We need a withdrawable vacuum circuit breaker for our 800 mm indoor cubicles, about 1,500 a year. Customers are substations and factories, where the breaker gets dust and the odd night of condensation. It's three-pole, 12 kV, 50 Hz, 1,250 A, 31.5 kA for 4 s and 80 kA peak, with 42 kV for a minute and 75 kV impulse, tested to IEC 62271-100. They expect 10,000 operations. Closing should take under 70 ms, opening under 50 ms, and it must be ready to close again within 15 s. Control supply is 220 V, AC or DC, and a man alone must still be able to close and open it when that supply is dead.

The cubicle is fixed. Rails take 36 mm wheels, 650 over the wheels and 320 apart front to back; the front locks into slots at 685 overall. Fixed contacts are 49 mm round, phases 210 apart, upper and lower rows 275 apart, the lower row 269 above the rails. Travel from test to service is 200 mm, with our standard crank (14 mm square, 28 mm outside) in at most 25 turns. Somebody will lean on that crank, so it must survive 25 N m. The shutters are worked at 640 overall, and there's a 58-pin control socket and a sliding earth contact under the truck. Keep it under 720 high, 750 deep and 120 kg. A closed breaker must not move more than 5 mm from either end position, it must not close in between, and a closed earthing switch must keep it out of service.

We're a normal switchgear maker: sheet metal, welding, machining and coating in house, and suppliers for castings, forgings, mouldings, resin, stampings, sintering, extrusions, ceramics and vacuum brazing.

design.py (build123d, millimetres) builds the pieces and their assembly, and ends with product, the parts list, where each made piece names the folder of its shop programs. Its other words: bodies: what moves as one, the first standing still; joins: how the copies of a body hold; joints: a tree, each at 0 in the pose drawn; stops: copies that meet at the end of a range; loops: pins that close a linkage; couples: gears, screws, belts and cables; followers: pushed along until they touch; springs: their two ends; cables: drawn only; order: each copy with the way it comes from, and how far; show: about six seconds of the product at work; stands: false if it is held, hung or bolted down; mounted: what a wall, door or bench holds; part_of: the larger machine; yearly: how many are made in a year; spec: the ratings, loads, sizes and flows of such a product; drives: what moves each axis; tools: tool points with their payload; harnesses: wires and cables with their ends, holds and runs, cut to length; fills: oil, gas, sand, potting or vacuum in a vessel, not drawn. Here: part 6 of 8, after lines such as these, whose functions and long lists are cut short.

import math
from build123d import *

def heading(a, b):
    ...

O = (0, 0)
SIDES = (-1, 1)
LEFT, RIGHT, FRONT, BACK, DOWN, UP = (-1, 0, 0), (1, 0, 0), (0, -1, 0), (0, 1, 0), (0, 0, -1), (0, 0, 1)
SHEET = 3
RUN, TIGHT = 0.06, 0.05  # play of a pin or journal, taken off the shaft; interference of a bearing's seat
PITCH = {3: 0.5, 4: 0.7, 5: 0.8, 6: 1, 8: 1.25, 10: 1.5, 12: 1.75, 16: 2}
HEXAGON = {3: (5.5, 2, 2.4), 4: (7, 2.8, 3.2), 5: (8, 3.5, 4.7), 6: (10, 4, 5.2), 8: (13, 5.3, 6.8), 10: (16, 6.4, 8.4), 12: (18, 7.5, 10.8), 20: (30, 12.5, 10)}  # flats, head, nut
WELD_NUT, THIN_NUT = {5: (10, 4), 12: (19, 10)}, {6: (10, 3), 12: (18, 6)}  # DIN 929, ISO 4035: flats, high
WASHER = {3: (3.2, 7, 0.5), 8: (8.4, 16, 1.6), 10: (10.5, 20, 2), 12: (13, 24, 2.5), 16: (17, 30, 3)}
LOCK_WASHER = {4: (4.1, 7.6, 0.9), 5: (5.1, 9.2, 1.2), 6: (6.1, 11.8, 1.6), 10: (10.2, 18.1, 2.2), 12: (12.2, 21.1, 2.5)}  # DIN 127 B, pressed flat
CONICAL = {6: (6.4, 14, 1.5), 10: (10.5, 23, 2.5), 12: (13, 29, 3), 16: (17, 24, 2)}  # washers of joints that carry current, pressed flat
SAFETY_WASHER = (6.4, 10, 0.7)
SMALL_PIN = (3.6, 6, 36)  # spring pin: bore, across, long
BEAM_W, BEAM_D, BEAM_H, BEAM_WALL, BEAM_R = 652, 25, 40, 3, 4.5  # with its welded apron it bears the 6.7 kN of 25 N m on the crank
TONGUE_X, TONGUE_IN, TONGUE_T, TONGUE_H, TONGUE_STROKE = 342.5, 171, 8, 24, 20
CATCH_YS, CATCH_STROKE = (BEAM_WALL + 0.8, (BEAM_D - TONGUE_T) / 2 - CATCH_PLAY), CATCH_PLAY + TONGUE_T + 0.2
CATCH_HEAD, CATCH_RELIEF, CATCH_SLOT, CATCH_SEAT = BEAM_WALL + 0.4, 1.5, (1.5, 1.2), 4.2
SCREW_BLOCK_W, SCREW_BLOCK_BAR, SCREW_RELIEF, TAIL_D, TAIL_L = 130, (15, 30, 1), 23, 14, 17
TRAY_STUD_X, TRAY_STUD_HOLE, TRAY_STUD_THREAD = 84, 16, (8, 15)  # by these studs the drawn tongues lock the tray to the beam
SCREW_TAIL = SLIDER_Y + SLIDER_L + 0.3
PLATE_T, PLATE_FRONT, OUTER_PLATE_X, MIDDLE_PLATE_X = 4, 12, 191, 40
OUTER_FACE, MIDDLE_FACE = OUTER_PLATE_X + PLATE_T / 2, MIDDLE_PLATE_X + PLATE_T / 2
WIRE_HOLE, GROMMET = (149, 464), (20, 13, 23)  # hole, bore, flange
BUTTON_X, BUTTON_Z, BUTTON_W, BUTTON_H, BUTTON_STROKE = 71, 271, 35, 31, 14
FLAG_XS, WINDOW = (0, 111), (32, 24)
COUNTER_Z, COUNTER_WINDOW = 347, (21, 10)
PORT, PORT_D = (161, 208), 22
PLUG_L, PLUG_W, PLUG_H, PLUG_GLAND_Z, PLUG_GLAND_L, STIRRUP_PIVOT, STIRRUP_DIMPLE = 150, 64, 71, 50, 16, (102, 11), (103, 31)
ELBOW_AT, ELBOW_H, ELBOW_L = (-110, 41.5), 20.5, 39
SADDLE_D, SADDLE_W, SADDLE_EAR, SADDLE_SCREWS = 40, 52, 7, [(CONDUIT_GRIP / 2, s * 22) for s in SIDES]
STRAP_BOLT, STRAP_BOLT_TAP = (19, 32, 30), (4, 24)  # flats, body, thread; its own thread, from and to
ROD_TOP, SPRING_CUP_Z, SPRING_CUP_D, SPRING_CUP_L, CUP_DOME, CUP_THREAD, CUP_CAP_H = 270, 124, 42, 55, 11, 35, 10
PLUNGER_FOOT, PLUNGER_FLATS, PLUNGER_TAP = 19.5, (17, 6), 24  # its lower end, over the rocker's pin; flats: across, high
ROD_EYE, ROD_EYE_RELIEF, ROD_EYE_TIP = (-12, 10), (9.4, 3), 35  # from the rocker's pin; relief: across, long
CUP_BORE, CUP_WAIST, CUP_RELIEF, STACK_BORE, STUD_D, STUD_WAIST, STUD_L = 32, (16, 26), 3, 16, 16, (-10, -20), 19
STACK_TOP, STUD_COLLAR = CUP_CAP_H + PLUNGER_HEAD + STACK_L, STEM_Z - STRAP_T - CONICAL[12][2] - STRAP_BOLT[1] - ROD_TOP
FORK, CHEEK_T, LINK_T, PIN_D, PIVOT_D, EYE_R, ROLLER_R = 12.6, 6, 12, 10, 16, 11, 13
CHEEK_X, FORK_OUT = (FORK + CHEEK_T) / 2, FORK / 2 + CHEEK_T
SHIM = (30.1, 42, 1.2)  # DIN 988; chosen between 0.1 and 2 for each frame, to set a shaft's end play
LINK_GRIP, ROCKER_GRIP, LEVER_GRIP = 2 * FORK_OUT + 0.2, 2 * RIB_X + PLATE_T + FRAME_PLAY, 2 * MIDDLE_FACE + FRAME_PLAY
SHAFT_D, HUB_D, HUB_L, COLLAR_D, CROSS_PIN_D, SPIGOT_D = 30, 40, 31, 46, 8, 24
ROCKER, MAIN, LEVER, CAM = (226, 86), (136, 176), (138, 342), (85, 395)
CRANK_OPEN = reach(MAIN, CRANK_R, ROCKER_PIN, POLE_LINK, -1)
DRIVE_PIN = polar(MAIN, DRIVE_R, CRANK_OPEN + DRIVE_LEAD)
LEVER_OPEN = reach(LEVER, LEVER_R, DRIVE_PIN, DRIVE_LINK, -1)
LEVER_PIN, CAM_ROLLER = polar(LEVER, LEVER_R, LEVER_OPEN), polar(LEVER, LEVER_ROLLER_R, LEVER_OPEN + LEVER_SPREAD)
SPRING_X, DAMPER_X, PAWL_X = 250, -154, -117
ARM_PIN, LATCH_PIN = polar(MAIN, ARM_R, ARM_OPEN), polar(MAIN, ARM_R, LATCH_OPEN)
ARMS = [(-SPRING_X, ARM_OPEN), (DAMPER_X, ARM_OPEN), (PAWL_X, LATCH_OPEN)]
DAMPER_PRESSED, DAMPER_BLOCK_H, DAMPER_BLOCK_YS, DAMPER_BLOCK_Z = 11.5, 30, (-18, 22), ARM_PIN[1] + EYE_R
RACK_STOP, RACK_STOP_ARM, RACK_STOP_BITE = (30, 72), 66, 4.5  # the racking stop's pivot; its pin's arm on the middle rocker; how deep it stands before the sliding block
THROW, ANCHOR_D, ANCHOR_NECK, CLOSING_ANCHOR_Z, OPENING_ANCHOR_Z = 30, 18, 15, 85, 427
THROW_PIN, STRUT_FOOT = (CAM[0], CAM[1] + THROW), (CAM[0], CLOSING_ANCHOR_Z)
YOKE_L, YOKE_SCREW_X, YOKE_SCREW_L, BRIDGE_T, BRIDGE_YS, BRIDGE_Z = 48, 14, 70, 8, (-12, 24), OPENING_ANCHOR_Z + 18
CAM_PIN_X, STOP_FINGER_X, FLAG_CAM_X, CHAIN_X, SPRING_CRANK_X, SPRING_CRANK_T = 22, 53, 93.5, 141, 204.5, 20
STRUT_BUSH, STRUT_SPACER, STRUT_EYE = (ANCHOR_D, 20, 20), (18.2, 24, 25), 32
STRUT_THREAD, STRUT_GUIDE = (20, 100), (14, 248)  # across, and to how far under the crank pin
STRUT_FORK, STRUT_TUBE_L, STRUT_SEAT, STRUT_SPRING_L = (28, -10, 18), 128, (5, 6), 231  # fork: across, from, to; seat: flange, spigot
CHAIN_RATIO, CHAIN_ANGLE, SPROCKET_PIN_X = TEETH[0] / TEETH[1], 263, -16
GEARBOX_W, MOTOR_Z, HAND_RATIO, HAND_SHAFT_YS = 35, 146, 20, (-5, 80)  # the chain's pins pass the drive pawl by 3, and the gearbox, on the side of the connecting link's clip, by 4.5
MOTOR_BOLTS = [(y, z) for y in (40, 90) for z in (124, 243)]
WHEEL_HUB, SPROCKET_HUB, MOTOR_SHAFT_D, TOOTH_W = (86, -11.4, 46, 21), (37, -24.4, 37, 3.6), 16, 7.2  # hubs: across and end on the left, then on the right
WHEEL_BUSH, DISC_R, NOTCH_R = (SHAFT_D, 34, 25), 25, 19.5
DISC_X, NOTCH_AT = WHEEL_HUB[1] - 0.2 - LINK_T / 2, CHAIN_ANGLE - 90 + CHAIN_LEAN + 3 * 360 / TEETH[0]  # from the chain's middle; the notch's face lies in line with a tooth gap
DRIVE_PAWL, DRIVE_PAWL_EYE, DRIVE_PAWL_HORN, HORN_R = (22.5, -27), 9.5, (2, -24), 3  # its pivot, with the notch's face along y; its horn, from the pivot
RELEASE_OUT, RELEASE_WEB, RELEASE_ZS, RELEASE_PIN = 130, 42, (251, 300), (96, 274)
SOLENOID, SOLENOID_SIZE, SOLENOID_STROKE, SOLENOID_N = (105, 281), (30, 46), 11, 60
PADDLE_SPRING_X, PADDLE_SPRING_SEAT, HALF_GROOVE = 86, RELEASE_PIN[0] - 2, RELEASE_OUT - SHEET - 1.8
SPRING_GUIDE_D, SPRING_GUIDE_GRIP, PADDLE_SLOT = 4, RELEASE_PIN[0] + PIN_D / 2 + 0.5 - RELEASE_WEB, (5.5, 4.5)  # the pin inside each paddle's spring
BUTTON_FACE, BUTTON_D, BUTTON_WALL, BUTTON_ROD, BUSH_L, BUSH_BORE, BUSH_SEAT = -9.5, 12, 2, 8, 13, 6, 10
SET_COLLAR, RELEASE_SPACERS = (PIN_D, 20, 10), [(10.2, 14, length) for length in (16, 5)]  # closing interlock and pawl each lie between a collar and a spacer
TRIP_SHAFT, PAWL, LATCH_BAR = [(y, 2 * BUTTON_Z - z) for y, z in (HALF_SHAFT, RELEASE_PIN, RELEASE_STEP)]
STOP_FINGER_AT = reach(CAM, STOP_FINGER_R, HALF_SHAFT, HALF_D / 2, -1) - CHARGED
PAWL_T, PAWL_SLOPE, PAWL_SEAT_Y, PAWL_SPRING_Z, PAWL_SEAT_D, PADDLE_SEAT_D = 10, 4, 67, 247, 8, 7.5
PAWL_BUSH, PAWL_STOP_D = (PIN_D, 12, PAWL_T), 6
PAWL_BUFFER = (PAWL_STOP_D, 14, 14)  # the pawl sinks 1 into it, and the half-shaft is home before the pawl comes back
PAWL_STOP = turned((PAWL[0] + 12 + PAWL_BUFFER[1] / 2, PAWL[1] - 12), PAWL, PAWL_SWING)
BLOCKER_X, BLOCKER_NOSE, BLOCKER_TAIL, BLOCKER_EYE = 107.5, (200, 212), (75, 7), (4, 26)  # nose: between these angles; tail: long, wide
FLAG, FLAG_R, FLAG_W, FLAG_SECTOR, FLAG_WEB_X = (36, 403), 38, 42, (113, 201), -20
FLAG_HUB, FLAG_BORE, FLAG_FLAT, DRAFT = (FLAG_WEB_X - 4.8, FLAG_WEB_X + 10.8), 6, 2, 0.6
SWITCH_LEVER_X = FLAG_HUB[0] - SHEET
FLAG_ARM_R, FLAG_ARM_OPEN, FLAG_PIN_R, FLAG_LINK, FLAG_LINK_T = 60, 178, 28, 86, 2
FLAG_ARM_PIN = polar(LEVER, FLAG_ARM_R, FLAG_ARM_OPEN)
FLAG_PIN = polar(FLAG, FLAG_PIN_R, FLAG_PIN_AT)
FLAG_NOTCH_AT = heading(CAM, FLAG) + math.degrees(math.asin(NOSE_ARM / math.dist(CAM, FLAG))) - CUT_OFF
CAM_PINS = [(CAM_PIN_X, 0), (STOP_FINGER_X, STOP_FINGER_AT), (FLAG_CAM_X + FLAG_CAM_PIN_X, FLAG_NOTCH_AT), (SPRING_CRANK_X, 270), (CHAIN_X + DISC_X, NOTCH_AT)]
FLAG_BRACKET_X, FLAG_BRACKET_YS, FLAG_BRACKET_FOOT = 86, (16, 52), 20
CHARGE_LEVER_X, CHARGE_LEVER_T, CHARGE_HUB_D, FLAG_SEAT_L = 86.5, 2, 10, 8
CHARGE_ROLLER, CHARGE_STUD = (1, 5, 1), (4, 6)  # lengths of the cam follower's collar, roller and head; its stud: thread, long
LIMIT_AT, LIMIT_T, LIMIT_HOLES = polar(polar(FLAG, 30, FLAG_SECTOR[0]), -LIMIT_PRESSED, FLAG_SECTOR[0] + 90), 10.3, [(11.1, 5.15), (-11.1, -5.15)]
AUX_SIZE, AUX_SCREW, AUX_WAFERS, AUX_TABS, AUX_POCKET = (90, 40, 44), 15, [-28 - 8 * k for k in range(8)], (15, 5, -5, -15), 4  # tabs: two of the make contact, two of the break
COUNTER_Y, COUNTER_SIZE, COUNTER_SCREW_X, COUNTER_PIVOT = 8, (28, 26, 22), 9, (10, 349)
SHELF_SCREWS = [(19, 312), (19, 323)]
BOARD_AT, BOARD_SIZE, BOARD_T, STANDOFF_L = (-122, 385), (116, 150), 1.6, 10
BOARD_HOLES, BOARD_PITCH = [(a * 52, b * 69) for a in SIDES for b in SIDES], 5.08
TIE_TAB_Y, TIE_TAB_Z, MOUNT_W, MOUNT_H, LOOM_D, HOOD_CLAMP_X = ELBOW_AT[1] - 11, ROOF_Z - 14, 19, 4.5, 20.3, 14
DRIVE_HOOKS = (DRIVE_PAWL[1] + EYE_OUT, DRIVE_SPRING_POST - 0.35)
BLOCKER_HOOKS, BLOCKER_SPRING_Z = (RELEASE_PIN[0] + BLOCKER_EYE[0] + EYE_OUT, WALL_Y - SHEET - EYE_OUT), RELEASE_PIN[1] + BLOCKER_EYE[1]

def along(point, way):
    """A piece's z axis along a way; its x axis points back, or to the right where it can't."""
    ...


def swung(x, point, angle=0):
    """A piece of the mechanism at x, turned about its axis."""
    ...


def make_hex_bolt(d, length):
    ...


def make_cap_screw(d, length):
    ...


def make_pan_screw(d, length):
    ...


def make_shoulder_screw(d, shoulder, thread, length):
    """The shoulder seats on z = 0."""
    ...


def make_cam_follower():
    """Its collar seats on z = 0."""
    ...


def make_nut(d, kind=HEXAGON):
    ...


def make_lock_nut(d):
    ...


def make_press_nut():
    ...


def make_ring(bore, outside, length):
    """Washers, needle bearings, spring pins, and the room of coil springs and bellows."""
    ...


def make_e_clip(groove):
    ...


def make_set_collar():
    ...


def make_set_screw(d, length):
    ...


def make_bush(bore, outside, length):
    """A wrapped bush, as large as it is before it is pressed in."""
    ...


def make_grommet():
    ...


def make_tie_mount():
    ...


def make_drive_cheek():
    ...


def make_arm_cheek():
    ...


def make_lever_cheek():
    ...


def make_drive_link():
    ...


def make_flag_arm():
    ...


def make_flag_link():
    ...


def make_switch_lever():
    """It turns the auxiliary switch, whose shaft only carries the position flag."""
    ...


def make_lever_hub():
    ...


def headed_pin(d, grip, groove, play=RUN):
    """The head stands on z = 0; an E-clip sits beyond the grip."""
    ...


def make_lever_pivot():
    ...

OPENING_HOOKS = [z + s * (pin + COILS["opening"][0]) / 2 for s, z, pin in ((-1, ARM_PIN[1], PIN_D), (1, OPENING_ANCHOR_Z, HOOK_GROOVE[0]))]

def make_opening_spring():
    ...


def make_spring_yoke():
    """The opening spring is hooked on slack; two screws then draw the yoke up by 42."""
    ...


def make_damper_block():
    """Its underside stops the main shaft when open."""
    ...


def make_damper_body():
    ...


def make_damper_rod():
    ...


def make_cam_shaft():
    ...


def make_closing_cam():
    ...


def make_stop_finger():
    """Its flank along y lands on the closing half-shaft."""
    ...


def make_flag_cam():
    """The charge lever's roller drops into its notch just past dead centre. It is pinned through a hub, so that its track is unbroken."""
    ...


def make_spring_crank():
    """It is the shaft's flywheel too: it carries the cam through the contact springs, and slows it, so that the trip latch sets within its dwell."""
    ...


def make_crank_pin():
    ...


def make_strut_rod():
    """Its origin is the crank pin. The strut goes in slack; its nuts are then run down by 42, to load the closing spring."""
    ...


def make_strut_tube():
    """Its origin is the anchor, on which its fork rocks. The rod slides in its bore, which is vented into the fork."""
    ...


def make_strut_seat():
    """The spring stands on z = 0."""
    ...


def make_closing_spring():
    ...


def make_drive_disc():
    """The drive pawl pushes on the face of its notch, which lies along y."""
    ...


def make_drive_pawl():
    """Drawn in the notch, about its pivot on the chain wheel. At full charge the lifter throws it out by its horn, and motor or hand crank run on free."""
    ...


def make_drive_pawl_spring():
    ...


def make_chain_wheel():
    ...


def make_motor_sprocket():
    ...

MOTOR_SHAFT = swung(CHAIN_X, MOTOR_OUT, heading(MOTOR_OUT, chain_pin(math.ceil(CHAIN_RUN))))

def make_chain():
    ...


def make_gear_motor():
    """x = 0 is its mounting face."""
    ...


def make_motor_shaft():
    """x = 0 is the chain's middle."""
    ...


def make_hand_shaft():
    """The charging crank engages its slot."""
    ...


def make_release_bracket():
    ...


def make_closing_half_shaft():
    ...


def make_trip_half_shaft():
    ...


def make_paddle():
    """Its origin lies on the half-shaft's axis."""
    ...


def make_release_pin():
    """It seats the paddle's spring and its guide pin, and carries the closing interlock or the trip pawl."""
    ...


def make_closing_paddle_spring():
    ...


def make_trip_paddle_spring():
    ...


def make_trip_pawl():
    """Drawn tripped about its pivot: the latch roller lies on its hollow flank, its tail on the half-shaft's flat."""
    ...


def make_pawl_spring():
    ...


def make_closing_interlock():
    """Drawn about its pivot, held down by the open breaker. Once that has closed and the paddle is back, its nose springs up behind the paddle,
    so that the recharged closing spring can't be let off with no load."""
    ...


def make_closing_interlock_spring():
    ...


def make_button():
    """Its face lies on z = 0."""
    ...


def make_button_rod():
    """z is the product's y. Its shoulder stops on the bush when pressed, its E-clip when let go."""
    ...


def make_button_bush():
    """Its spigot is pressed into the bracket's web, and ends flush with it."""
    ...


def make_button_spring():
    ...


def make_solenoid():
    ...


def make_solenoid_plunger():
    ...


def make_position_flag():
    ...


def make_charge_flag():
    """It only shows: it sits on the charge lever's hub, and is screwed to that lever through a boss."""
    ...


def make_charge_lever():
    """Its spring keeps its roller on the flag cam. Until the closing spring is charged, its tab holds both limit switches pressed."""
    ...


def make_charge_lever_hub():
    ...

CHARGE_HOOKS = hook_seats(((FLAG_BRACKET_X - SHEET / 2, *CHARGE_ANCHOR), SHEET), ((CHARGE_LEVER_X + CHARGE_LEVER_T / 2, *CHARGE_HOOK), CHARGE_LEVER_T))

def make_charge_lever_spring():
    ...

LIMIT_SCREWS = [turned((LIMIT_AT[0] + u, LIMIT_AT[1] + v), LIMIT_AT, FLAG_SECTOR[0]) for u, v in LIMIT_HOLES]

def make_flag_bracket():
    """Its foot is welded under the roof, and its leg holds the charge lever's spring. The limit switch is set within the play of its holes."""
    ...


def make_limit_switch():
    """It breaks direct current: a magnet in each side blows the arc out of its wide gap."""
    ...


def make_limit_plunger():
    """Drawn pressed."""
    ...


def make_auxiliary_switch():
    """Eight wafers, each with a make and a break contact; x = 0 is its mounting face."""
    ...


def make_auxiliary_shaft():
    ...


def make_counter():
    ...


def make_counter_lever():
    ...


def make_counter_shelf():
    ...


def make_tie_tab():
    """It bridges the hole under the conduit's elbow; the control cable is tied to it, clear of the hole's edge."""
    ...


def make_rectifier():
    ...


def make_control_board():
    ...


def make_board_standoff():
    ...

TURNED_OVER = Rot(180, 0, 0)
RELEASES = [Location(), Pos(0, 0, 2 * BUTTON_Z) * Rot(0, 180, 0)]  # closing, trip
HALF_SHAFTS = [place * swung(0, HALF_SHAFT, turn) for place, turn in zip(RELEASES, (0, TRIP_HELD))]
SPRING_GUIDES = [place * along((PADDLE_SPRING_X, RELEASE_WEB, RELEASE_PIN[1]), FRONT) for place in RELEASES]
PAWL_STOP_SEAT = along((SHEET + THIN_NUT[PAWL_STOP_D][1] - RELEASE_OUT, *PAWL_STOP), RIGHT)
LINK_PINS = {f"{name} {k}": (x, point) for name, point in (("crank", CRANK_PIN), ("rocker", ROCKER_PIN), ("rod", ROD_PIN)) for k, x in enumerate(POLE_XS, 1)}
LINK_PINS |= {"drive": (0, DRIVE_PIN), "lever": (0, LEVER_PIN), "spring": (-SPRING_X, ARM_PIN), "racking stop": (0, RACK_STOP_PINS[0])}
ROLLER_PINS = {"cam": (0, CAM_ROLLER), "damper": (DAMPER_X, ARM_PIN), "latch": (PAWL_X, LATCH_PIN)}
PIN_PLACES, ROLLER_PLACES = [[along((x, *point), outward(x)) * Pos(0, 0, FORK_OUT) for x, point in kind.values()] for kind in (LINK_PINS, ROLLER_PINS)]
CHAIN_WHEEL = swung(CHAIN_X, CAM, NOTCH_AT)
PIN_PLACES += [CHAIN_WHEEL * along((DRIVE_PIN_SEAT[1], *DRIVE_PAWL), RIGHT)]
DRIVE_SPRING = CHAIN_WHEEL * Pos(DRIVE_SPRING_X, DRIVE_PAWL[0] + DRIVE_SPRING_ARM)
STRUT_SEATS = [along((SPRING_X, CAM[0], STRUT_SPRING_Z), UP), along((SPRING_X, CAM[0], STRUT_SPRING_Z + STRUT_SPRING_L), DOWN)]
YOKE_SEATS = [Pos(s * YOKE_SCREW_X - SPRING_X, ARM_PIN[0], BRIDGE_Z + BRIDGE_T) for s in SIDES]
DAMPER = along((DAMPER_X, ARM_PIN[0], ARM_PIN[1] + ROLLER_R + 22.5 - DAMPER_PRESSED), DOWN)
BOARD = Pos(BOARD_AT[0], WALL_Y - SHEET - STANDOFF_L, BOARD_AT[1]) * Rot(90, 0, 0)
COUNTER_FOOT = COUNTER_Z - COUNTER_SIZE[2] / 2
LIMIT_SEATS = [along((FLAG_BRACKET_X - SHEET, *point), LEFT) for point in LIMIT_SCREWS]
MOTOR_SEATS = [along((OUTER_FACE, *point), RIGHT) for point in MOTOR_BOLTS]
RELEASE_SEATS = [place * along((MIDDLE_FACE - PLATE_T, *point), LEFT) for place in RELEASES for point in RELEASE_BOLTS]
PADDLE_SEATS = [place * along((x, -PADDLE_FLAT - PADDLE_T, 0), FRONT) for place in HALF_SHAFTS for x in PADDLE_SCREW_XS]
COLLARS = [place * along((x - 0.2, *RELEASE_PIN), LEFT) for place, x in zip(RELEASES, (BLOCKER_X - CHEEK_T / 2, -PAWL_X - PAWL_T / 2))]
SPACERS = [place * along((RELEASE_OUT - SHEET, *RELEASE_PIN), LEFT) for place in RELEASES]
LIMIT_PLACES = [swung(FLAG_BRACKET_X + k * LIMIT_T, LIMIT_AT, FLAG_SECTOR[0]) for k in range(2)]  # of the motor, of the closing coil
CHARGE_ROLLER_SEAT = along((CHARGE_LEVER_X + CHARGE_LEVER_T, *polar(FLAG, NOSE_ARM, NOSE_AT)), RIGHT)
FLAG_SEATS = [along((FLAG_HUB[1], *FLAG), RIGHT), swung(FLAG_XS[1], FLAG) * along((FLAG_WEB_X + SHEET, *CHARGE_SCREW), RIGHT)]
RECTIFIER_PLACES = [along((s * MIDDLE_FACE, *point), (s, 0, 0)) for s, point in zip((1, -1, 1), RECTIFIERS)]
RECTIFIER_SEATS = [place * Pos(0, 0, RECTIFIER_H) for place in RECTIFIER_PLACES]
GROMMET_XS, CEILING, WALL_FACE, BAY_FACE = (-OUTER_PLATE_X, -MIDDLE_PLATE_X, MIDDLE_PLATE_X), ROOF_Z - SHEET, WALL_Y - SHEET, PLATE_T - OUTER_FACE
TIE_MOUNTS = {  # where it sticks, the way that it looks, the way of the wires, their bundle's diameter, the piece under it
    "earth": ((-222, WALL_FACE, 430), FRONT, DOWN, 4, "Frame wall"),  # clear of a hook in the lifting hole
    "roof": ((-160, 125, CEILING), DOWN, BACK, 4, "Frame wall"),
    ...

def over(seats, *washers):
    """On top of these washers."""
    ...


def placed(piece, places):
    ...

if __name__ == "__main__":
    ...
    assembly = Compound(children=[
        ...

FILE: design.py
        *placed(make_drive_cheek(), [swung(s * CHEEK_X, MAIN, CRANK_OPEN) for s in SIDES]),  # Drive cheek
        *placed(make_arm_cheek(), [swung(x + s * CHEEK_X, MAIN, angle) for x, angle in ARMS for s in SIDES]),  # Arm cheek
        Pos(-SPRING_X, ARM_PIN[0], OPENING_HOOKS[0]) * Rot(0, 0, -90) * make_opening_spring(),  # Opening spring-1
        along((-SPRING_X, ARM_PIN[0], OPENING_ANCHOR_Z), RIGHT) * make_spring_yoke(),  # Spring yoke-1
        *placed(make_ring(*WASHER[8]), YOKE_SEATS),  # Yoke washer
        *placed(make_hex_bolt(8, YOKE_SCREW_L), over(YOKE_SEATS, WASHER[8])),  # Yoke screw
        *placed(make_nut(8), [seat * Pos(0, 0, -BRIDGE_T) * TURNED_OVER for seat in YOKE_SEATS]),  # Yoke nut
        Pos(DAMPER_X, ARM_PIN[0], DAMPER_BLOCK_Z) * make_damper_block(),  # Damper block-1
        DAMPER * make_damper_body(),  # Damper body-1
        DAMPER * Pos(0, 0, -DAMPER_PRESSED) * make_damper_rod(),  # Damper rod-1
        Pos(DAMPER_X, ARM_PIN[0], DAMPER_BLOCK_Z + DAMPER_BLOCK_H) * make_nut(20),  # Damper nut-1
        swung(0, DRIVE_PIN, heading(DRIVE_PIN, LEVER_PIN)) * make_drive_link(),  # Drive link-1
        *placed(make_lever_cheek(), [swung(s * CHEEK_X, LEVER, LEVER_OPEN) for s in SIDES]),  # Lever cheek
        swung(0, LEVER) * make_lever_hub(),  # Lever hub-1
        *placed(make_lever_pivot(), [along((-MIDDLE_FACE, *point), LEFT) for point in (LEVER, RACK_STOP)]),  # Lever pivot
        *placed(make_e_clip(12), [along((LEVER_GRIP - MIDDLE_FACE, *point), RIGHT) for point in (LEVER, RACK_STOP)]),  # Lever clip
        swung(0, CAM) * make_cam_shaft(),  # Cam shaft-1
        swung(0, CAM) * make_closing_cam(),  # Closing cam-1
        swung(STOP_FINGER_X, CAM, STOP_FINGER_AT) * make_stop_finger(),  # Stop finger-1
        swung(FLAG_CAM_X, CAM, FLAG_NOTCH_AT) * make_flag_cam(),  # Flag cam-1
        swung(SPRING_CRANK_X, CAM, 90) * make_spring_crank(),  # Spring crank-1
        along((SPRING_CRANK_X - SPRING_CRANK_T / 2, *THROW_PIN), RIGHT) * make_crank_pin(),  # Crank pin-1
        along((SPRING_CRANK_X, CAM[0] - SMALL_PIN[2] / 2, THROW_PIN[1]), BACK) * make_ring(*SMALL_PIN),  # Crank cross pin-1
        *placed(make_ring(5, CROSS_PIN_D, 45), [swung(x, CAM, angle) * Pos(0, 0, -22.5) for x, angle in CAM_PINS]),  # Cam pin
        along((SPRING_CRANK_X + SPRING_CRANK_T / 2, *THROW_PIN), RIGHT) * make_ring(*STRUT_SPACER),  # Crank pin spacer-1
        swung(SPRING_X, THROW_PIN) * make_strut_rod(),  # Strut rod-1
        along((SPRING_X - STRUT_BUSH[2] / 2, *THROW_PIN), RIGHT) * make_bush(*STRUT_BUSH),  # Strut bush-1
        swung(SPRING_X, STRUT_FOOT) * make_strut_tube(),  # Strut tube-1
        *placed(make_strut_seat(), STRUT_SEATS),  # Strut seat
        *placed(make_nut(20), [STRUT_SEATS[1] * Pos(0, 0, -STRUT_SEAT[0] - k * HEXAGON[20][2]) for k in (1, 2)]),  # Strut nut
        STRUT_SEATS[0] * make_closing_spring(),  # Closing spring-1
        CHAIN_WHEEL * swung(DISC_X, O) * make_drive_disc(),  # Drive disc-1
        CHAIN_WHEEL * swung(DISC_X, DRIVE_PAWL) * make_drive_pawl(),  # Drive pawl-1
        DRIVE_SPRING * along((0, 0, DRIVE_HOOKS[0]), UP) * make_drive_pawl_spring(),  # Drive pawl spring-1
        CHAIN_WHEEL * along((WHEEL_HUB[1], 0, 0), RIGHT) * make_bush(*WHEEL_BUSH),  # Chain wheel bush-1
        CHAIN_WHEEL * make_chain_wheel(),  # Chain wheel-1
        Pos(CHAIN_X, 0, 0) * make_chain(),  # Chain-1
        MOTOR_SHAFT * make_motor_sprocket(),  # Motor sprocket-1
        MOTOR_SHAFT * Pos(SPROCKET_PIN_X, 0, -SMALL_PIN[2] / 2) * make_ring(*SMALL_PIN),  # Sprocket pin-1
        MOTOR_SHAFT * make_motor_shaft(),  # Gear motor shaft-1
        Pos(OUTER_FACE - PLATE_T, 0, 0) * make_gear_motor(),  # Gear motor-1
        along((PORT[0], HAND_SHAFT_YS[0], PORT[1]), FRONT) * make_hand_shaft(),  # Hand charging shaft-1
        *placed(make_ring(*LOCK_WASHER[6]), MOTOR_SEATS),  # Motor washer
        *placed(make_hex_bolt(6, 16), over(MOTOR_SEATS, LOCK_WASHER[6])),  # Motor bolt
        *placed(make_release_bracket(), RELEASES),  # Release bracket
        *placed(make_ring(*LOCK_WASHER[5]), RELEASE_SEATS),  # Release washer
        *placed(make_hex_bolt(5, 12), over(RELEASE_SEATS, LOCK_WASHER[5])),  # Release bolt
        *placed(make_press_nut(), [seat * Pos(0, 0, -PLATE_T - SHEET) * TURNED_OVER for seat in RELEASE_SEATS]),  # Release nut
        HALF_SHAFTS[0] * make_closing_half_shaft(),  # Closing half-shaft-1
        HALF_SHAFTS[1] * make_trip_half_shaft(),  # Trip half-shaft-1
        *placed(make_e_clip(12), [place * along((HALF_GROOVE, 0, 0), RIGHT) for place in HALF_SHAFTS]),  # Half-shaft clip
        *placed(make_paddle(), HALF_SHAFTS),  # Paddle
        *placed(make_ring(*LOCK_WASHER[4]), PADDLE_SEATS),  # Paddle washer
        *placed(make_pan_screw(4, 12), over(PADDLE_SEATS, LOCK_WASHER[4])),  # Paddle screw
        along((PAWL_X, RELEASE_WEB, PAWL_SPRING_Z), FRONT) * make_pan_screw(3, 20),  # Spring peg-1
        *placed(headed_pin(SPRING_GUIDE_D, SPRING_GUIDE_GRIP, 3.2), SPRING_GUIDES),  # Spring guide pin
        *placed(make_e_clip(3.2), [place * Pos(0, 0, -SPRING_GUIDE_GRIP) * TURNED_OVER for place in SPRING_GUIDES]),  # Spring guide clip
        *placed(make_release_pin(), [place * swung(0, RELEASE_PIN) for place in RELEASES]),  # Release pin
        *placed(make_set_collar(), COLLARS),  # Release collar
        *placed(make_set_screw(5, 6), [place * along(((PIN_D - RUN) / 2 + 6, 0, SET_COLLAR[2] / 2), RIGHT) for place in COLLARS]),  # Collar screw
        SPACERS[0] * make_ring(*RELEASE_SPACERS[0]),  # Interlock spacer-1
        SPACERS[1] * make_ring(*RELEASE_SPACERS[1]),  # Pawl spacer-1
        swung(BLOCKER_X, RELEASE_PIN) * make_closing_interlock(),  # Closing interlock-1
        along((BLOCKER_X, BLOCKER_HOOKS[1], BLOCKER_SPRING_Z), FRONT) * make_closing_interlock_spring(),  # Closing interlock spring-1
        RELEASES[0] * along((PADDLE_SPRING_X, PADDLE_SPRING_SEAT, RELEASE_PIN[1]), FRONT) * make_closing_paddle_spring(),  # Closing paddle spring-1
        RELEASES[1] * along((PADDLE_SPRING_X, PADDLE_SPRING_SEAT, RELEASE_PIN[1]), FRONT) * make_trip_paddle_spring(),  # Trip paddle spring-1
        swung(PAWL_X, PAWL) * make_trip_pawl(),  # Trip pawl-1
        along((PAWL_X - PAWL_T / 2, *PAWL), RIGHT) * make_bush(*PAWL_BUSH),  # Pawl bush-1
        along((PAWL_X, RELEASE_WEB + SHEET, PAWL_SPRING_Z), BACK) * make_pawl_spring(),  # Pawl spring-1
        along((-RELEASE_OUT, *PAWL_STOP), LEFT) * make_hex_bolt(PAWL_STOP_D, 30),  # Pawl stop-1
        along((SHEET - RELEASE_OUT, *PAWL_STOP), RIGHT) * make_nut(PAWL_STOP_D, THIN_NUT),  # Pawl stop nut-1
        PAWL_STOP_SEAT * make_ring(*PAWL_BUFFER),  # Pawl buffer-1
        PAWL_STOP_SEAT * Pos(0, 0, PAWL_BUFFER[2]) * make_lock_nut(PAWL_STOP_D),  # Pawl buffer nut-1
        *placed(make_button_bush(), [place * along((BUTTON_X, RELEASE_WEB, BUTTON_Z), FRONT) for place in RELEASES]),  # Button bush
        *placed(make_button_rod(), [place * along((BUTTON_X, 0, BUTTON_Z), BACK) for place in RELEASES]),  # Button rod
        *placed(make_e_clip(5), [place * along((BUTTON_X, RELEASE_WEB + SHEET, BUTTON_Z), BACK) for place in RELEASES]),  # Button clip
        *placed(make_button_spring(), [place * along((BUTTON_X, BUTTON_FACE + BUTTON_D, BUTTON_Z), BACK) for place in RELEASES]),  # Button spring
        Pos(BUTTON_X, BUTTON_FACE, BUTTON_Z) * Rot(-90, 0, 0) * make_button(),  # Close button-1
        Pos(-BUTTON_X, BUTTON_FACE, BUTTON_Z) * Rot(-90, 0, 0) * make_button(),  # Open button-1
        *placed(make_solenoid(), [place * along((SOLENOID[0], RELEASE_WEB, SOLENOID[1]), FRONT) for place in RELEASES]),  # Solenoid
        *placed(make_solenoid_plunger(), [place * along((SOLENOID[0], RELEASE_WEB, SOLENOID[1]), FRONT) for place in RELEASES]),  # Solenoid plunger
        swung(FLAG_XS[0], FLAG) * make_position_flag(),  # Position flag-1
        swung(SWITCH_LEVER_X, FLAG) * make_switch_lever(),  # Switch lever-1
        swung(SWITCH_LEVER_X + SHEET / 2, LEVER, FLAG_ARM_OPEN) * make_flag_arm(),  # Flag arm-1
        swung(SWITCH_LEVER_X - 1.25, FLAG_ARM_PIN, heading(FLAG_ARM_PIN, FLAG_PIN)) * make_flag_link(),  # Flag link-1
        *placed(make_shoulder_screw(5, 2.5, 4, 6), [along((SWITCH_LEVER_X, *point), LEFT) for point in (FLAG_ARM_PIN, FLAG_PIN)]),  # Flag link screw
        *placed(make_nut(4), [along((SWITCH_LEVER_X + SHEET, *point), RIGHT) for point in (FLAG_ARM_PIN, FLAG_PIN)]),  # Flag link nut
        swung(-MIDDLE_FACE, FLAG) * make_auxiliary_switch(),  # Auxiliary switch-1
        swung(-MIDDLE_FACE, FLAG) * make_auxiliary_shaft(),  # Auxiliary switch shaft-1
        *placed(make_ring(*WASHER[3]), FLAG_SEATS),  # Flag washer
        *placed(make_pan_screw(3, 8), over(FLAG_SEATS, WASHER[3])),  # Flag screw
        *placed(make_cap_screw(4, 8), [along((PLATE_T - MIDDLE_FACE, FLAG[0], FLAG[1] + s * AUX_SCREW), RIGHT) for s in SIDES]),  # Auxiliary switch screw
        swung(FLAG_XS[1], FLAG) * make_charge_flag(),  # Charge flag-1
        swung(CHARGE_LEVER_X, FLAG) * make_charge_lever(),  # Charge lever-1
        along((FLAG_XS[1] + FLAG_HUB[0], *FLAG), RIGHT) * make_charge_lever_hub(),  # Charge lever hub-1
        CHARGE_ROLLER_SEAT * make_cam_follower(),  # Charge roller-1
        CHARGE_ROLLER_SEAT * Pos(0, 0, -CHARGE_LEVER_T) * TURNED_OVER * make_nut(CHARGE_STUD[0]),  # Charge roller nut-1
        Plane(CHARGE_HOOKS[0], Vector(BACK).cross(CHARGE_HOOKS[1] - CHARGE_HOOKS[0]), CHARGE_HOOKS[1] - CHARGE_HOOKS[0]).location * make_charge_lever_spring(),  # Charge lever spring-1
        Pos(FLAG_BRACKET_X, 0, 0) * make_flag_bracket(),  # Flag bracket-1
        along((FLAG_BRACKET_X, *FLAG), RIGHT) * make_shoulder_screw(FLAG_BORE - RUN, 16, 5, 10),  # Flag pivot-1
        along((FLAG_BRACKET_X - SHEET, *FLAG), LEFT) * make_lock_nut(5),  # Flag pivot nut-1
        *placed(make_limit_switch(), LIMIT_PLACES),  # Limit switch
        *placed(make_limit_plunger(), LIMIT_PLACES),  # Limit plunger

        *placed(make_pan_screw(3, 30), [along((FLAG_BRACKET_X + 2 * LIMIT_T, *point), RIGHT) for point in LIMIT_SCREWS]),  # Limit switch screw
        *placed(make_ring(*WASHER[3]), LIMIT_SEATS),  # Limit switch washer
        *placed(make_nut(3), over(LIMIT_SEATS, WASHER[3])),  # Limit switch nut
        Pos(0, COUNTER_Y, COUNTER_Z) * make_counter(),  # Counter-1
        swung(COUNTER_SIZE[0] / 2, COUNTER_PIVOT) * make_counter_lever(),  # Counter lever-1
        Location() * make_counter_shelf(),  # Counter shelf-1
        *placed(make_pan_screw(4, 8), [along((MIDDLE_FACE, *point), RIGHT) for point in SHELF_SCREWS]),  # Shelf screw
        *placed(make_pan_screw(3, 8), [along((s * COUNTER_SCREW_X, COUNTER_Y, COUNTER_FOOT - SHEET), DOWN) for s in SIDES]),  # Counter screw
        BOARD * make_control_board(),  # Control board-1
        *placed(make_board_standoff(), [BOARD * Pos(x, y, -STANDOFF_L) for x, y in BOARD_HOLES]),  # Board standoff
        *placed(make_pan_screw(4, 8), [BOARD * Pos(x, y, BOARD_T) for x, y in BOARD_HOLES]),  # Board screw
        *placed(make_rectifier(), RECTIFIER_PLACES),  # Rectifier
        *placed(make_ring(*LOCK_WASHER[5]), RECTIFIER_SEATS),  # Rectifier washer
        *placed(make_pan_screw(5, 16), over(RECTIFIER_SEATS, LOCK_WASHER[5])),  # Rectifier screw
        Pos(ELBOW_AT[0], TIE_TAB_Y, TIE_TAB_Z) * make_tie_tab(),  # Tie tab-1
        *placed(make_grommet(), [along((x, *WIRE_HOLE), RIGHT) for x in GROMMET_XS]),  # Grommet
        *placed(make_tie_mount(), [along(point, way) for point, way, *_ in TIE_MOUNTS.values()]),  # Tie mount
    ])


# Pieces

ALUMINIUM, PLATE, BAR, CASE, SHAFT = "aluminium 5754", "mild steel S235", "free-cutting steel 11SMnPb30", "case-hardening steel 16MnCr5", "alloy steel 42CrMo4"
GREY, ZINC, YELLOW, RED, BLACK = "#ccd3d4 paint", "zinc steel", "yellow zinc steel", "#b3160e plastic", "blackened steel"
PLUG = "control plug, 58 pins, 250 V 10 A, with locking stirrup"
MOTOR = "charging gear motor 220 V DC 140 W with suppression, 14 rpm, 40 N m, worm gearbox with freewheeling hand input"
LIMIT_SWITCH = "DC microswitch with magnetic blow-out and 3 mm contact gap, V3 case, plunger, 5 A at 250 V DC"
RELEASE_COIL = f"tubular push solenoid 220 V DC 220 W short duty, stroke {SOLENOID_STROKE}, {SOLENOID_N} N"


def made(material, finish, *names):
    return {name: {"folder": name.lower().replace(" ", "_").replace("-", "_"), "material": material, "finish": finish} for name in names}


def bought(what, *names):
    return {name: {"bought": what} for name in names}


def unit(what, material, finish, grams, **more):
    return {"bought": what, "material": material, "finish": finish, "grams": grams, **more}


def washers(kind, sizes, *names):
    bore, outside, thick = sizes
    return {name: unit(f"{kind}, {bore} x {outside} x {thick}", "spring steel", ZINC, round((outside**2 - bore**2) * thick * 0.0062, 1)) for name in names}


def thread(male, d, start, end, pitch=None):
    """Between two points, or two heights on the piece's axis."""
    start, end = [point if isinstance(point, tuple) else (0, 0, point) for point in (start, end)]
    return {"male": male, "d": d, "pitch": pitch or PITCH[d], "from": start, "to": end}


def seat_threads(x, y, z):
    return [thread(False, 4, (x + u, y + v, z), (x + u, y + v, z - SADDLE_EAR)) for u, v in SADDLE_SCREWS]


PIECES = {
    **made(PLATE, ZINC, "Tongue", "Rail hook", "Sliding block", "Lock plate", "Earthing interlock", "Earthing gate", "Shutter bracket", "Lock bar"),
    **made("structural steel S355", ZINC, "Tray", "Beam", "Apron"),
    **made(PLATE, "chrome", "Handle"),
    **made("sintered steel", BLACK, "Tongue guide", "Spring seat"),
    **made(BAR, ZINC, "Crank socket", "Tongue catch", "Lock plate pivot", "Button rod", "Cup cap", "Spring cup", "Strut rod", "Strut tube", "Strut seat", "Spring yoke"),
    **made(SHAFT, ZINC, "Lead screw"),
    **made("steel C45", ZINC, "Wheel", "Wheel spacer", "Tray stud", "Rod stud", "Rod plunger", "Rod eye", "Strap bolt"),
    **made("phosphor bronze", "bronze", "Lead nut"),
    **made("brass C360", "brass", "Screw block", "Catch bush", "Pole insert", "Button bush"),
    **made("copper ETP", "copper", "Earthing bar"),
    **made("laminated busbar copper", "silver", "Flexible strap"),
    **made("copper ETP", "silver", "Upper terminal", "Lower terminal", "Tulip finger"),
    **made("copper OFHC", "silver", "Contact arm", "Fixed stem", "Moving stem"),
    **made("copper OFHC", "copper", "Contact cup"),
    **made("copper-chromium contact", "copper", "Contact disc"),
    **made(PLATE, GREY, "Left side plate", "Right side plate", "Frame wall", "Damper plate", "Trip plate", "Closing plate", "Motor plate", "Sill", "Deck rib", "Cover lug",
           "Damper block", "Damper stay", "Latch bar", "Flag bracket", "Tie tab", "Spring bridge", "Pawl lifter"),
    **made("structural steel S355", GREY, "Bearing housing", "Backstop housing", "Spring anchor"),
    **made(ALUMINIUM, GREY, "Front cover", "Button guide", "Top shield", "Left baffle", "Right baffle", "Plug lock bracket"),
    **made("PC", "#d6dbe6 plastic", "Overlay"),
    **made("cast epoxy", RED, "Pole body", "Arm sleeve", "Insulating rod"),
    **made("ceramic Al2O3", "white", "Ceramic envelope"),
    **made("stainless steel 304", "stainless steel", "Upper end cap", "Lower end cap", "Arc shield", "Bellows shield", "Contact support", "Tulip cage"),
    **made("stainless steel 316L", "stainless steel", "Bellows"),
    **made("silicone", "grey rubber", "Silicone buffer"),
    **made("PA6-GF30 V0", "black plastic", "Stem guide"),
    **made("structural steel S355", YELLOW, "Rocker cheek", "Rocker hub", "Pole link", "Crank hub", "Crank cheek", "Drive cheek", "Arm cheek", "Drive link", "Lever cheek", "Lever hub",
           "Spring crank", "Flag cam", "Interlock tappet", "Closing interlock", "Racking stop"),
    **made(PLATE, YELLOW, "Flag arm", "Flag link", "Release bracket", "Paddle", "Counter shelf", "Interlock slide", "Racking stop spacer", "Switch lever"),
    **made(CASE, ZINC, "Wheel axle"),
    **made(CASE, BLACK, "Rocker pivot", "Lever pivot", "Link pin", "Roller", "Closing cam", "Stop finger", "Trip pawl", "Closing half-shaft", "Trip half-shaft", "Release pin",
           "Roller pin", "Drive disc", "Drive pawl"),
    **made(CASE, "steel", "Cam shaft"),
    **made(SHAFT, "steel", "Main shaft", "Crank pin"),
    **made("steel C45", BLACK, "Chain wheel", "Motor sprocket"),
    **made("spring steel", BLACK, "Tongue spring", "Catch spring", "Earthing interlock spring", "Earthing gate spring", "Closing interlock spring", "Opening spring", "Closing spring",
           "Closing paddle spring", "Trip paddle spring", "Pawl spring", "Button spring", "Drive pawl spring", "Charge lever spring"),
    **made(PLATE, YELLOW, "Charge lever", "Charge lever hub"),
    **made("copper OFHC", "silver", "Arm root"),
    **made("ABS", "#1a9a68 plastic", "Position flag"),
    **made("ABS", "#ee6a2a plastic", "Charge flag"),
    **made("FR4", "green", "Control board"),
    "Close button": {"folder": "button", "material": "ABS", "finish": "#11614b plastic"},
    "Open button": {"folder": "button", "material": "ABS", "finish": "#c4162c plastic"},
    **bought("ISO7045 M3x20", "Spring peg"),
    **bought("ISO7045 M3x8", "Counter screw", "Flag screw"),
    **bought("ISO7089 M3", "Flag washer", "Limit switch washer"),
    **bought("ISO7045 M3x30", "Limit switch screw"),
    **bought("ISO10642 M3x6", "Guide screw"),
    **bought("ISO10642 M5x20", "Lock bar screw"),
    **bought("ISO7045 M4x8", "Board screw", "Shelf screw"),
    **bought("ISO7045 M4x10", "Elbow screw"),
    **bought("ISO7045 M4x12", "Paddle screw", "Saddle screw"),
    **bought("ISO7045 M4x30", "Position switch screw"),
    **bought("ISO7045 M5x12", "Baffle screw", "Cover screw"),
    **bought("ISO7045 M5x16", "Apron screw", "Earth stud", "Rectifier screw"),
    **bought("ISO4762 M4x8", "Auxiliary switch screw"),
    **bought("ISO4762 M5x16", "Handle screw"),
    **bought("ISO4017 M6x30", "Pawl stop"),
    **bought("ISO4026 M5x6", "Collar screw"),
    "Socket screw": {"bought": "ISO4762 M6x25", "finish": ZINC},
    **bought("ISO7380 M10x25", "Strap screw"),  # a low, round head, for the field
    **bought("ISO4762 M12x35", "Terminal screw"),
    **bought("ISO4762 M16x40", "Arm screw"),
    **bought("ISO4017 M5x12", "Cover bolt", "Shield bolt", "Baffle bolt", "Release bolt"),
    **bought("ISO4017 M6x16", "Motor bolt"),
    **bought("ISO7380 M6x16", "Lead nut bolt"),
    **bought("ISO4017 M8x20", "Shutter bolt"),
    **bought("ISO4017 M8x70", "Yoke screw"),
    **bought("ISO4017 M10x25", "Pole bolt"),
    **bought("ISO4017 M12x25", "Truck bolt"),
    **bought("STUD M6x16", "Earthing bolt"),
    **bought("STUD M8x20", "Guide stud"),
    **bought("CLINCH M5", "Release nut"),
    **bought("ISO4032 M3", "Limit switch nut"),
    **bought("ISO4032 M4", "Flag link nut", "Elbow nut", "Charge roller nut"),
    **bought("ISO4035 M6", "Pawl stop nut"),
    **bought("ISO4032 M5", "Earth nut"),
    **bought("ISO4032 M6", "Earthing nut"),
    **bought("ISO4032 M8", "Yoke nut"),
    **bought("ISO7040 M5", "Baffle nut", "Flag pivot nut"),
    **bought("ISO7040 M6", "Interlock nut", "Pawl buffer nut"),
    **bought("ISO7040 M8", "Shutter nut", "Guide nut", "Tray stud nut"),
    **bought("ISO7040 M10", "Tail nut", "Axle nut"),
    **bought("ISO4035 M12", "Rod eye nut"),
    **bought("ISO4035 M20x1.5", "Damper nut", "Strut nut"),
    **bought("ISO7089 M8", "Shutter washer", "Guide washer", "Yoke washer"),
    **bought("ISO7089 M10", "Tail washer", "Pole washer"),
    **bought("ISO7089 M12", "Truck washer"),
    **bought("ISO7089 M16", "Arm washer"),
    **bought("DIN6799 3.2", "Spring guide clip"),
    **bought("DIN6799 5", "Button clip"),
    **bought("DIN6799 8", "Link clip", "Lock plate clip"),
    **bought("DIN6799 12", "Rocker clip", "Lever clip", "Half-shaft clip"),
    **bought("ORING 46x3", "Sleeve ring"),
    **washers("spring lock washer M4, DIN 127 B", LOCK_WASHER[4], "Paddle washer"),
    **washers("spring lock washer M5, DIN 127 B", LOCK_WASHER[5], "Apron washer", "Cover washer", "Shield washer", "Baffle washer", "Release washer", "Earth washer", "Rectifier washer"),
    **washers("spring lock washer M6, DIN 127 B", LOCK_WASHER[6], "Motor washer"),
    **washers("shim washer DIN 988", SHIM, "Shaft shim"),
    **washers("serrated safety lock washer M6", SAFETY_WASHER, "Lead nut washer"),
    **washers("spring lock washer M10, DIN 127 B", LOCK_WASHER[10], "Pole lock washer"),
    **washers("spring lock washer M12, DIN 127 B", LOCK_WASHER[12], "Truck lock washer"),
    **washers("conical lock washer M6, DIN 6796", CONICAL[6], "Earthing washer"),
    **washers("conical lock washer M10, DIN 6796", CONICAL[10], "Strap washer"),
    **washers("conical lock washer M12, DIN 6796", CONICAL[12], "Terminal washer", "Rod washer"),
    **washers("conical lock washer M16, serrated", CONICAL[16], "Arm lock washer"),
    "Terminal cap": unit("sealing cap DIN 443, 32", "brass", "brass", 11),
    **{name: unit(f"weld nut DIN 929 M{d}", PLATE, GREY, grams, threads=[thread(False, d, 0, WELD_NUT[d][1])])
       for name, d, grams in (("Weld nut", 12, 14), ("Side nut", 5, 2), ("Roof nut", 5, 2))},
    "Guide bush": unit("spacer sleeve 8.2 x 12 x 6", "steel", ZINC, 3),
    "Interlock spacer": unit("spacer sleeve 10.2 x 14 x 16", "steel", ZINC, 9),
    "Pawl spacer": unit("spacer sleeve 10.2 x 14 x 5", "steel", ZINC, 3),
    "Crank pin spacer": unit("spacer sleeve 18.2 x 24 x 25", "steel", ZINC, 38),
    "Release collar": unit("set collar DIN 705 A, 10 x 20 x 10", "steel", ZINC, 18, threads=[thread(False, 5, *[(d / 2, 0, SET_COLLAR[2] / 2) for d in SET_COLLAR[1::-1]])]),
    "Spring guide pin": unit("clevis pin 4 x 62, grooved for a clip DIN 6799", "steel", ZINC, 7),
    "Pawl buffer": unit("buffer sleeve 6 x 14 x 14, polyurethane 90 Shore A", "rubber PU", "black rubber", 2),
    "Hub pin": unit("spring pin ISO 8752 8 x 45", "spring steel", BLACK, 11),
    "Cam pin": unit("spring pin ISO 8752 8 x 45", "spring steel", BLACK, 11),
    "Sprocket pin": unit("spring pin ISO 8752 6 x 36", "spring steel", BLACK, 5),
    "Crank cross pin": unit("spring pin ISO 8752 6 x 36", "spring steel", BLACK, 5),
    "Flag link screw": unit("shoulder screw 5 x 2.5, M4", "steel", BLACK, 2, threads=[thread(True, 4, 0, -6)]),
    "Interlock screw": unit("shoulder screw 8 x 3.5, M6", "steel", BLACK, 6, threads=[thread(True, 6, 0, -12)]),
    "Flag pivot": unit("shoulder screw 6 x 16, M5", "steel", BLACK, 6, threads=[thread(True, 5, 0, -10)]),
    "Charge roller": unit("miniature cam follower on needles, 8 x 5, stud M4", "steel", "steel", 3, threads=[thread(True, CHARGE_STUD[0], -1.5, -CHARGE_STUD[1])]),
    "Board standoff": unit("hexagon standoff M4 x 10, male and female", "brass", "brass", 3, threads=[thread(True, 4, 0, -SHEET), thread(False, 4, STANDOFF_L, STANDOFF_L - 7.5)]),
    "Hole plug": unit("hole plug for a 40 mm hole", "PA6", "#c4c6d2 plastic", 3),
    "Wheel bearing": unit("drawn cup needle bearing HK1516, 15 x 21 x 16", "steel", "steel", 15),
    "Shaft bearing": unit("drawn cup needle bearing HK3020, 30 x 37 x 20", "steel", "steel", 39),
    "Roller bearing": unit("caged needle bush 10 x 14 x 12, static rating 6.9 kN", "steel", "steel", 5),
    "Backstop": unit("drawn cup roller clutch with needle bearings HFL3030, 30 x 37 x 30, 90 N m", "steel", "steel", 51),
    "Plunger bush": unit("flanged composite bush 20 x 23 x 7", "bronze", "bronze", 9),
    "Link bush": unit("wrapped composite bush 10 x 12 x 12, PTFE lined", "bronze", "bronze", 3),
    "Pivot bush": unit("wrapped composite bush 16 x 18 x 25, PTFE lined", "bronze", "bronze", 10),
    "Pawl bush": unit("wrapped composite bush 10 x 12 x 10, PTFE lined", "bronze", "bronze", 2.5),
    "Strut bush": unit("wrapped composite bush 18 x 20 x 20, PTFE lined", "bronze", "bronze", 9),
    "Chain wheel bush": unit("wrapped composite bush 30 x 34 x 25, PTFE lined", "bronze", "bronze", 38),
    "Spring eye": unit("tension spring anchor M3, with eye", "steel", ZINC, 0.3, threads=[thread(True, 3, 0, -SHEET)]),
    "Grommet": unit("rubber grommet for a 20 mm hole, 20 x 13, 4 mm panel", "rubber", "black rubber", 3, flexible=True),
    "Tie mount": unit("self-adhesive cable tie mount 19 x 19", "PA6", "white plastic", 1),
    "Getter": unit("getter ring 44 x 56, zirconium alloy on a stainless strip", "stainless steel 304", "stainless steel", 5),
    "Garter spring": unit("garter spring 5 x 76, non-magnetic, 90 N", "stainless steel 304", "stainless steel", 14),
    "Contact spring": unit("stack of 14 disc springs to DIN 2093, 31.5 x 16.3 x 1.5, free length 33.6", "spring steel", BLACK, 94),
    "Chain": unit("roller chain 08B-1, simplex, 46 pitches", "steel", "steel", 400),
    "Gear motor": unit(MOTOR, "aluminium and steel", "dark grey paint", 2200, threads=[thread(False, 6, (0, *point), (-12, *point)) for point in MOTOR_BOLTS]),
    "Gear motor shaft": unit(MOTOR, "steel", "steel", 90),
    "Hand charging shaft": unit(MOTOR, "steel", "steel", 40),
    "Damper body": unit("industrial shock absorber M20 x 1.5, stroke 12.5, 41 N m", "steel", BLACK, 133, threads=[thread(True, 20, -3, -71, 1.5)]),
    "Damper rod": unit("industrial shock absorber M20 x 1.5, stroke 12.5, 41 N m", "hardened steel", "chrome", 16.4),
    "Solenoid": unit(RELEASE_COIL, "steel and copper", YELLOW, 185, threads=[thread(True, 12, 0, -SHEET, 1)]),
    "Solenoid plunger": unit(RELEASE_COIL, "steel", "steel", 26),
    "Position switch": unit("truck position switch, 5 contacts, 250 V 10 A, sprung plunger", "PBT", "black plastic", 60),
    "Position plunger": unit("truck position switch, 5 contacts, 250 V 10 A, sprung plunger", "steel", "steel", 8),
    "Auxiliary switch": unit("rotary auxiliary switch, 8 make and 8 break contacts, 250 V 10 A", "PBT", "black plastic", 230,
                             threads=[thread(False, 4, (0, 0, s * AUX_SCREW), (-5.5, 0, s * AUX_SCREW)) for s in SIDES]),
    "Auxiliary switch shaft": unit("rotary auxiliary switch, 8 make and 8 break contacts, 250 V 10 A", "steel", "steel", 13,
                                   threads=[thread(False, 3, *[(MIDDLE_FACE + FLAG_HUB[1] - deep, 0, 0) for deep in (0, 9)])]),
    "Rectifier": unit("bridge rectifier KBPC1510, 15 A 1000 V, insulated case, 6.3 tabs", "epoxy", "black plastic", 24),
    "Limit switch": unit(LIMIT_SWITCH, "PBT", "black plastic", 8),
    "Limit plunger": unit(LIMIT_SWITCH, "PBT", "red plastic", 0.2),
    "Counter": unit("mechanical stroke counter, 5 digits, sprung lever", "ABS", "black plastic", 30, threads=[thread(False, 3, (s * COUNTER_SCREW_X, 0, -11), (s * COUNTER_SCREW_X, 0, -5)) for s in SIDES]),
    "Counter lever": unit("mechanical stroke counter, 5 digits, sprung lever", "steel", "steel", 3),
    "Plug hood": unit(PLUG, "PC V0", "#c9cdc4 plastic", 170, threads=seat_threads(-PLUG_GLAND_L, PLUG_W / 2, PLUG_GLAND_Z)),
    "Plug insert": unit(PLUG, "PBT", "dark grey plastic", 220),
    "Plug stirrup": unit(PLUG, "PC V0", "#c9cdc4 plastic", 80),
    "Conduit": unit("corrugated conduit 33 outside, 27 bore", "PA6", "#54565c plastic", 70, flexible=True),
    "Conduit elbow": unit("flanged conduit elbow for 33 conduit", "PA6", "#c9cdc4 plastic", 60, threads=seat_threads(-ELBOW_L, 0, ELBOW_H)),
    "Conduit saddle": unit("saddle clamp for 33 conduit", "PA6", "#c9cdc4 plastic", 5),
}
THREADS = {  # where made pieces screw together
    "Lead screw": [thread(True, 10, SCREW_TAIL + TAIL_L, SCREW_TAIL + 3.5)],
    "Tray stud": [thread(True, TRAY_STUD_THREAD[0], -TRAY_STUD_THREAD[1], -2.5)],
    "Tongue guide": [thread(False, 10, (0, TONGUE_T / 2 + 0.2, 0), (0, BEAM_D / 2 - CATCH_HEAD, 0), 1)],
    "Catch bush": [thread(True, 10, -CATCH_HEAD - CATCH_RELIEF, CATCH_YS[1] + CATCH_STROKE - BEAM_D, 1)],
    "Damper block": [thread(False, 20, 0, DAMPER_BLOCK_H, 1.5)],
    "Rod stud": [thread(True, 12, STUD_COLLAR + STUD_L, STUD_COLLAR + 4)],
    "Strap bolt": [thread(True, 12, sum(STRAP_BOLT[1:]), STRAP_BOLT[1] + 4), thread(False, 12, STRAP_BOLT_TAP[0], STRAP_BOLT_TAP[1] - 2)],
    "Strut rod": [thread(True, STRUT_THREAD[0], -STRUT_THREAD[1], -STRUT_EYE / 2 - 3, 1.5)],
    "Rod eye": [thread(True, 12, ROD_EYE_TIP, ROD_EYE[1] + ROD_EYE_RELIEF[1])],
    "Rod plunger": [thread(False, 12, PLUNGER_FOOT, PLUNGER_FOOT + PLUNGER_TAP - 3)],
    "Moving stem": [thread(False, 12, 0, 25)],
    "Spring cup": [thread(False, CUP_THREAD, 0, CUP_CAP_H - CUP_RELIEF, 1.5)],
    "Cup cap": [thread(True, CUP_THREAD, 0, CUP_CAP_H, 1.5)],
    "Release bracket": [thread(False, 12, *[(SOLENOID[0], y, SOLENOID[1]) for y in (RELEASE_WEB, RELEASE_WEB + SHEET)], 1)],
}

for name, threads in THREADS.items():
    PIECES[name]["threads"] = threads
PIECES["Contact arm"]["set"] = True


# What moves, and how it goes together

PHASES, PAIR = (1, 2, 3), (1, 2)
RELEASE_NAMES = {1: "closing", 2: "trip"}


def nth(name, *numbers):
    return [f"{name}-{k}" for k in numbers]


def first(name, count):
    return nth(name, *range(1, count + 1))


def share(name, k, count):
    """The copies that belong to the k-th pole, hub or tulip."""
    return nth(name, *range((k - 1) * count + 1, k * count + 1))


def of(k, *names):
    return [f"{name}-{k}" for name in names]


def cheeks(hub):
    return [share("Crank cheek", 1, 2), first("Drive cheek", 2), share("Crank cheek", 2, 2), *[share("Arm cheek", k, 2) for k in (1, 2, 3)]][hub - 1]


def pins(*names):
    """Each with its clip."""
    copies, places = first("Link pin", len(PIN_PLACES)) + first("Roller pin", len(ROLLER_PINS)), [*LINK_PINS, "drive pawl", *ROLLER_PINS]
    return [copy for k in map(places.index, names) for copy in (copies[k], f"Link clip-{k + 1}")]


BODIES = {
    "beam": of(1, "Beam", "Screw block", "Apron", "Crank socket", "Sliding block") + first("Tongue guide", 4) + first("Spring seat", 2) + first("Guide screw", 6) + first("Apron screw", 3)
    + first("Apron washer", 3) + first("Socket screw", 2) + first("Tongue spring", 2) + first("Catch spring", 2) + first("Catch bush", 2),
    **{f"tongue catch {k}": of(k, "Tongue catch") for k in PAIR},
    "earthing interlock": of(1, "Earthing interlock", "Spring eye"),
    "earthing gate": ["Earthing gate-1"],
    "left tongue": of(1, "Tongue", "Handle", "Handle screw", "Lock bar", "Lock bar screw"),
    "right tongue": of(2, "Tongue", "Handle", "Handle screw", "Lock bar", "Lock bar screw"),
    "lead screw": of(1, "Lead screw", "Tail washer", "Tail nut"),
    **{f"wheel {k}": of(k, "Wheel", "Wheel bearing") for k in range(1, 5)},
    **{f"position plunger {k}": of(k, "Position plunger") for k in PAIR},
    "lock plate": ["Lock plate-1"],
    "interlock slide": ["Interlock slide-1"],
    "racking stop": ["Racking stop-1"],
    "stirrup": ["Plug stirrup-1"],
    "motor shaft": of(1, "Gear motor shaft", "Motor sprocket", "Sprocket pin"),
    "hand shaft": ["Hand charging shaft-1"],
    "chain wheel": of(1, "Chain wheel", "Chain wheel bush", "Drive pawl spring") + pins("drive pawl") + ["Spring eye-6"],
    "drive pawl": ["Drive pawl-1", "Spring eye-5"],
    "strut tube": of(1, "Strut tube", "Strut seat", "Closing spring"),
    "strut rod": of(1, "Strut rod", "Strut bush") + first("Strut nut", 2) + ["Strut seat-2"],
    "cam shaft": of(1, "Cam shaft", "Closing cam", "Stop finger", "Flag cam", "Spring crank", "Crank pin", "Crank cross pin", "Crank pin spacer", "Drive disc") + first("Cam pin", 5) + ["Shaft shim-3"],
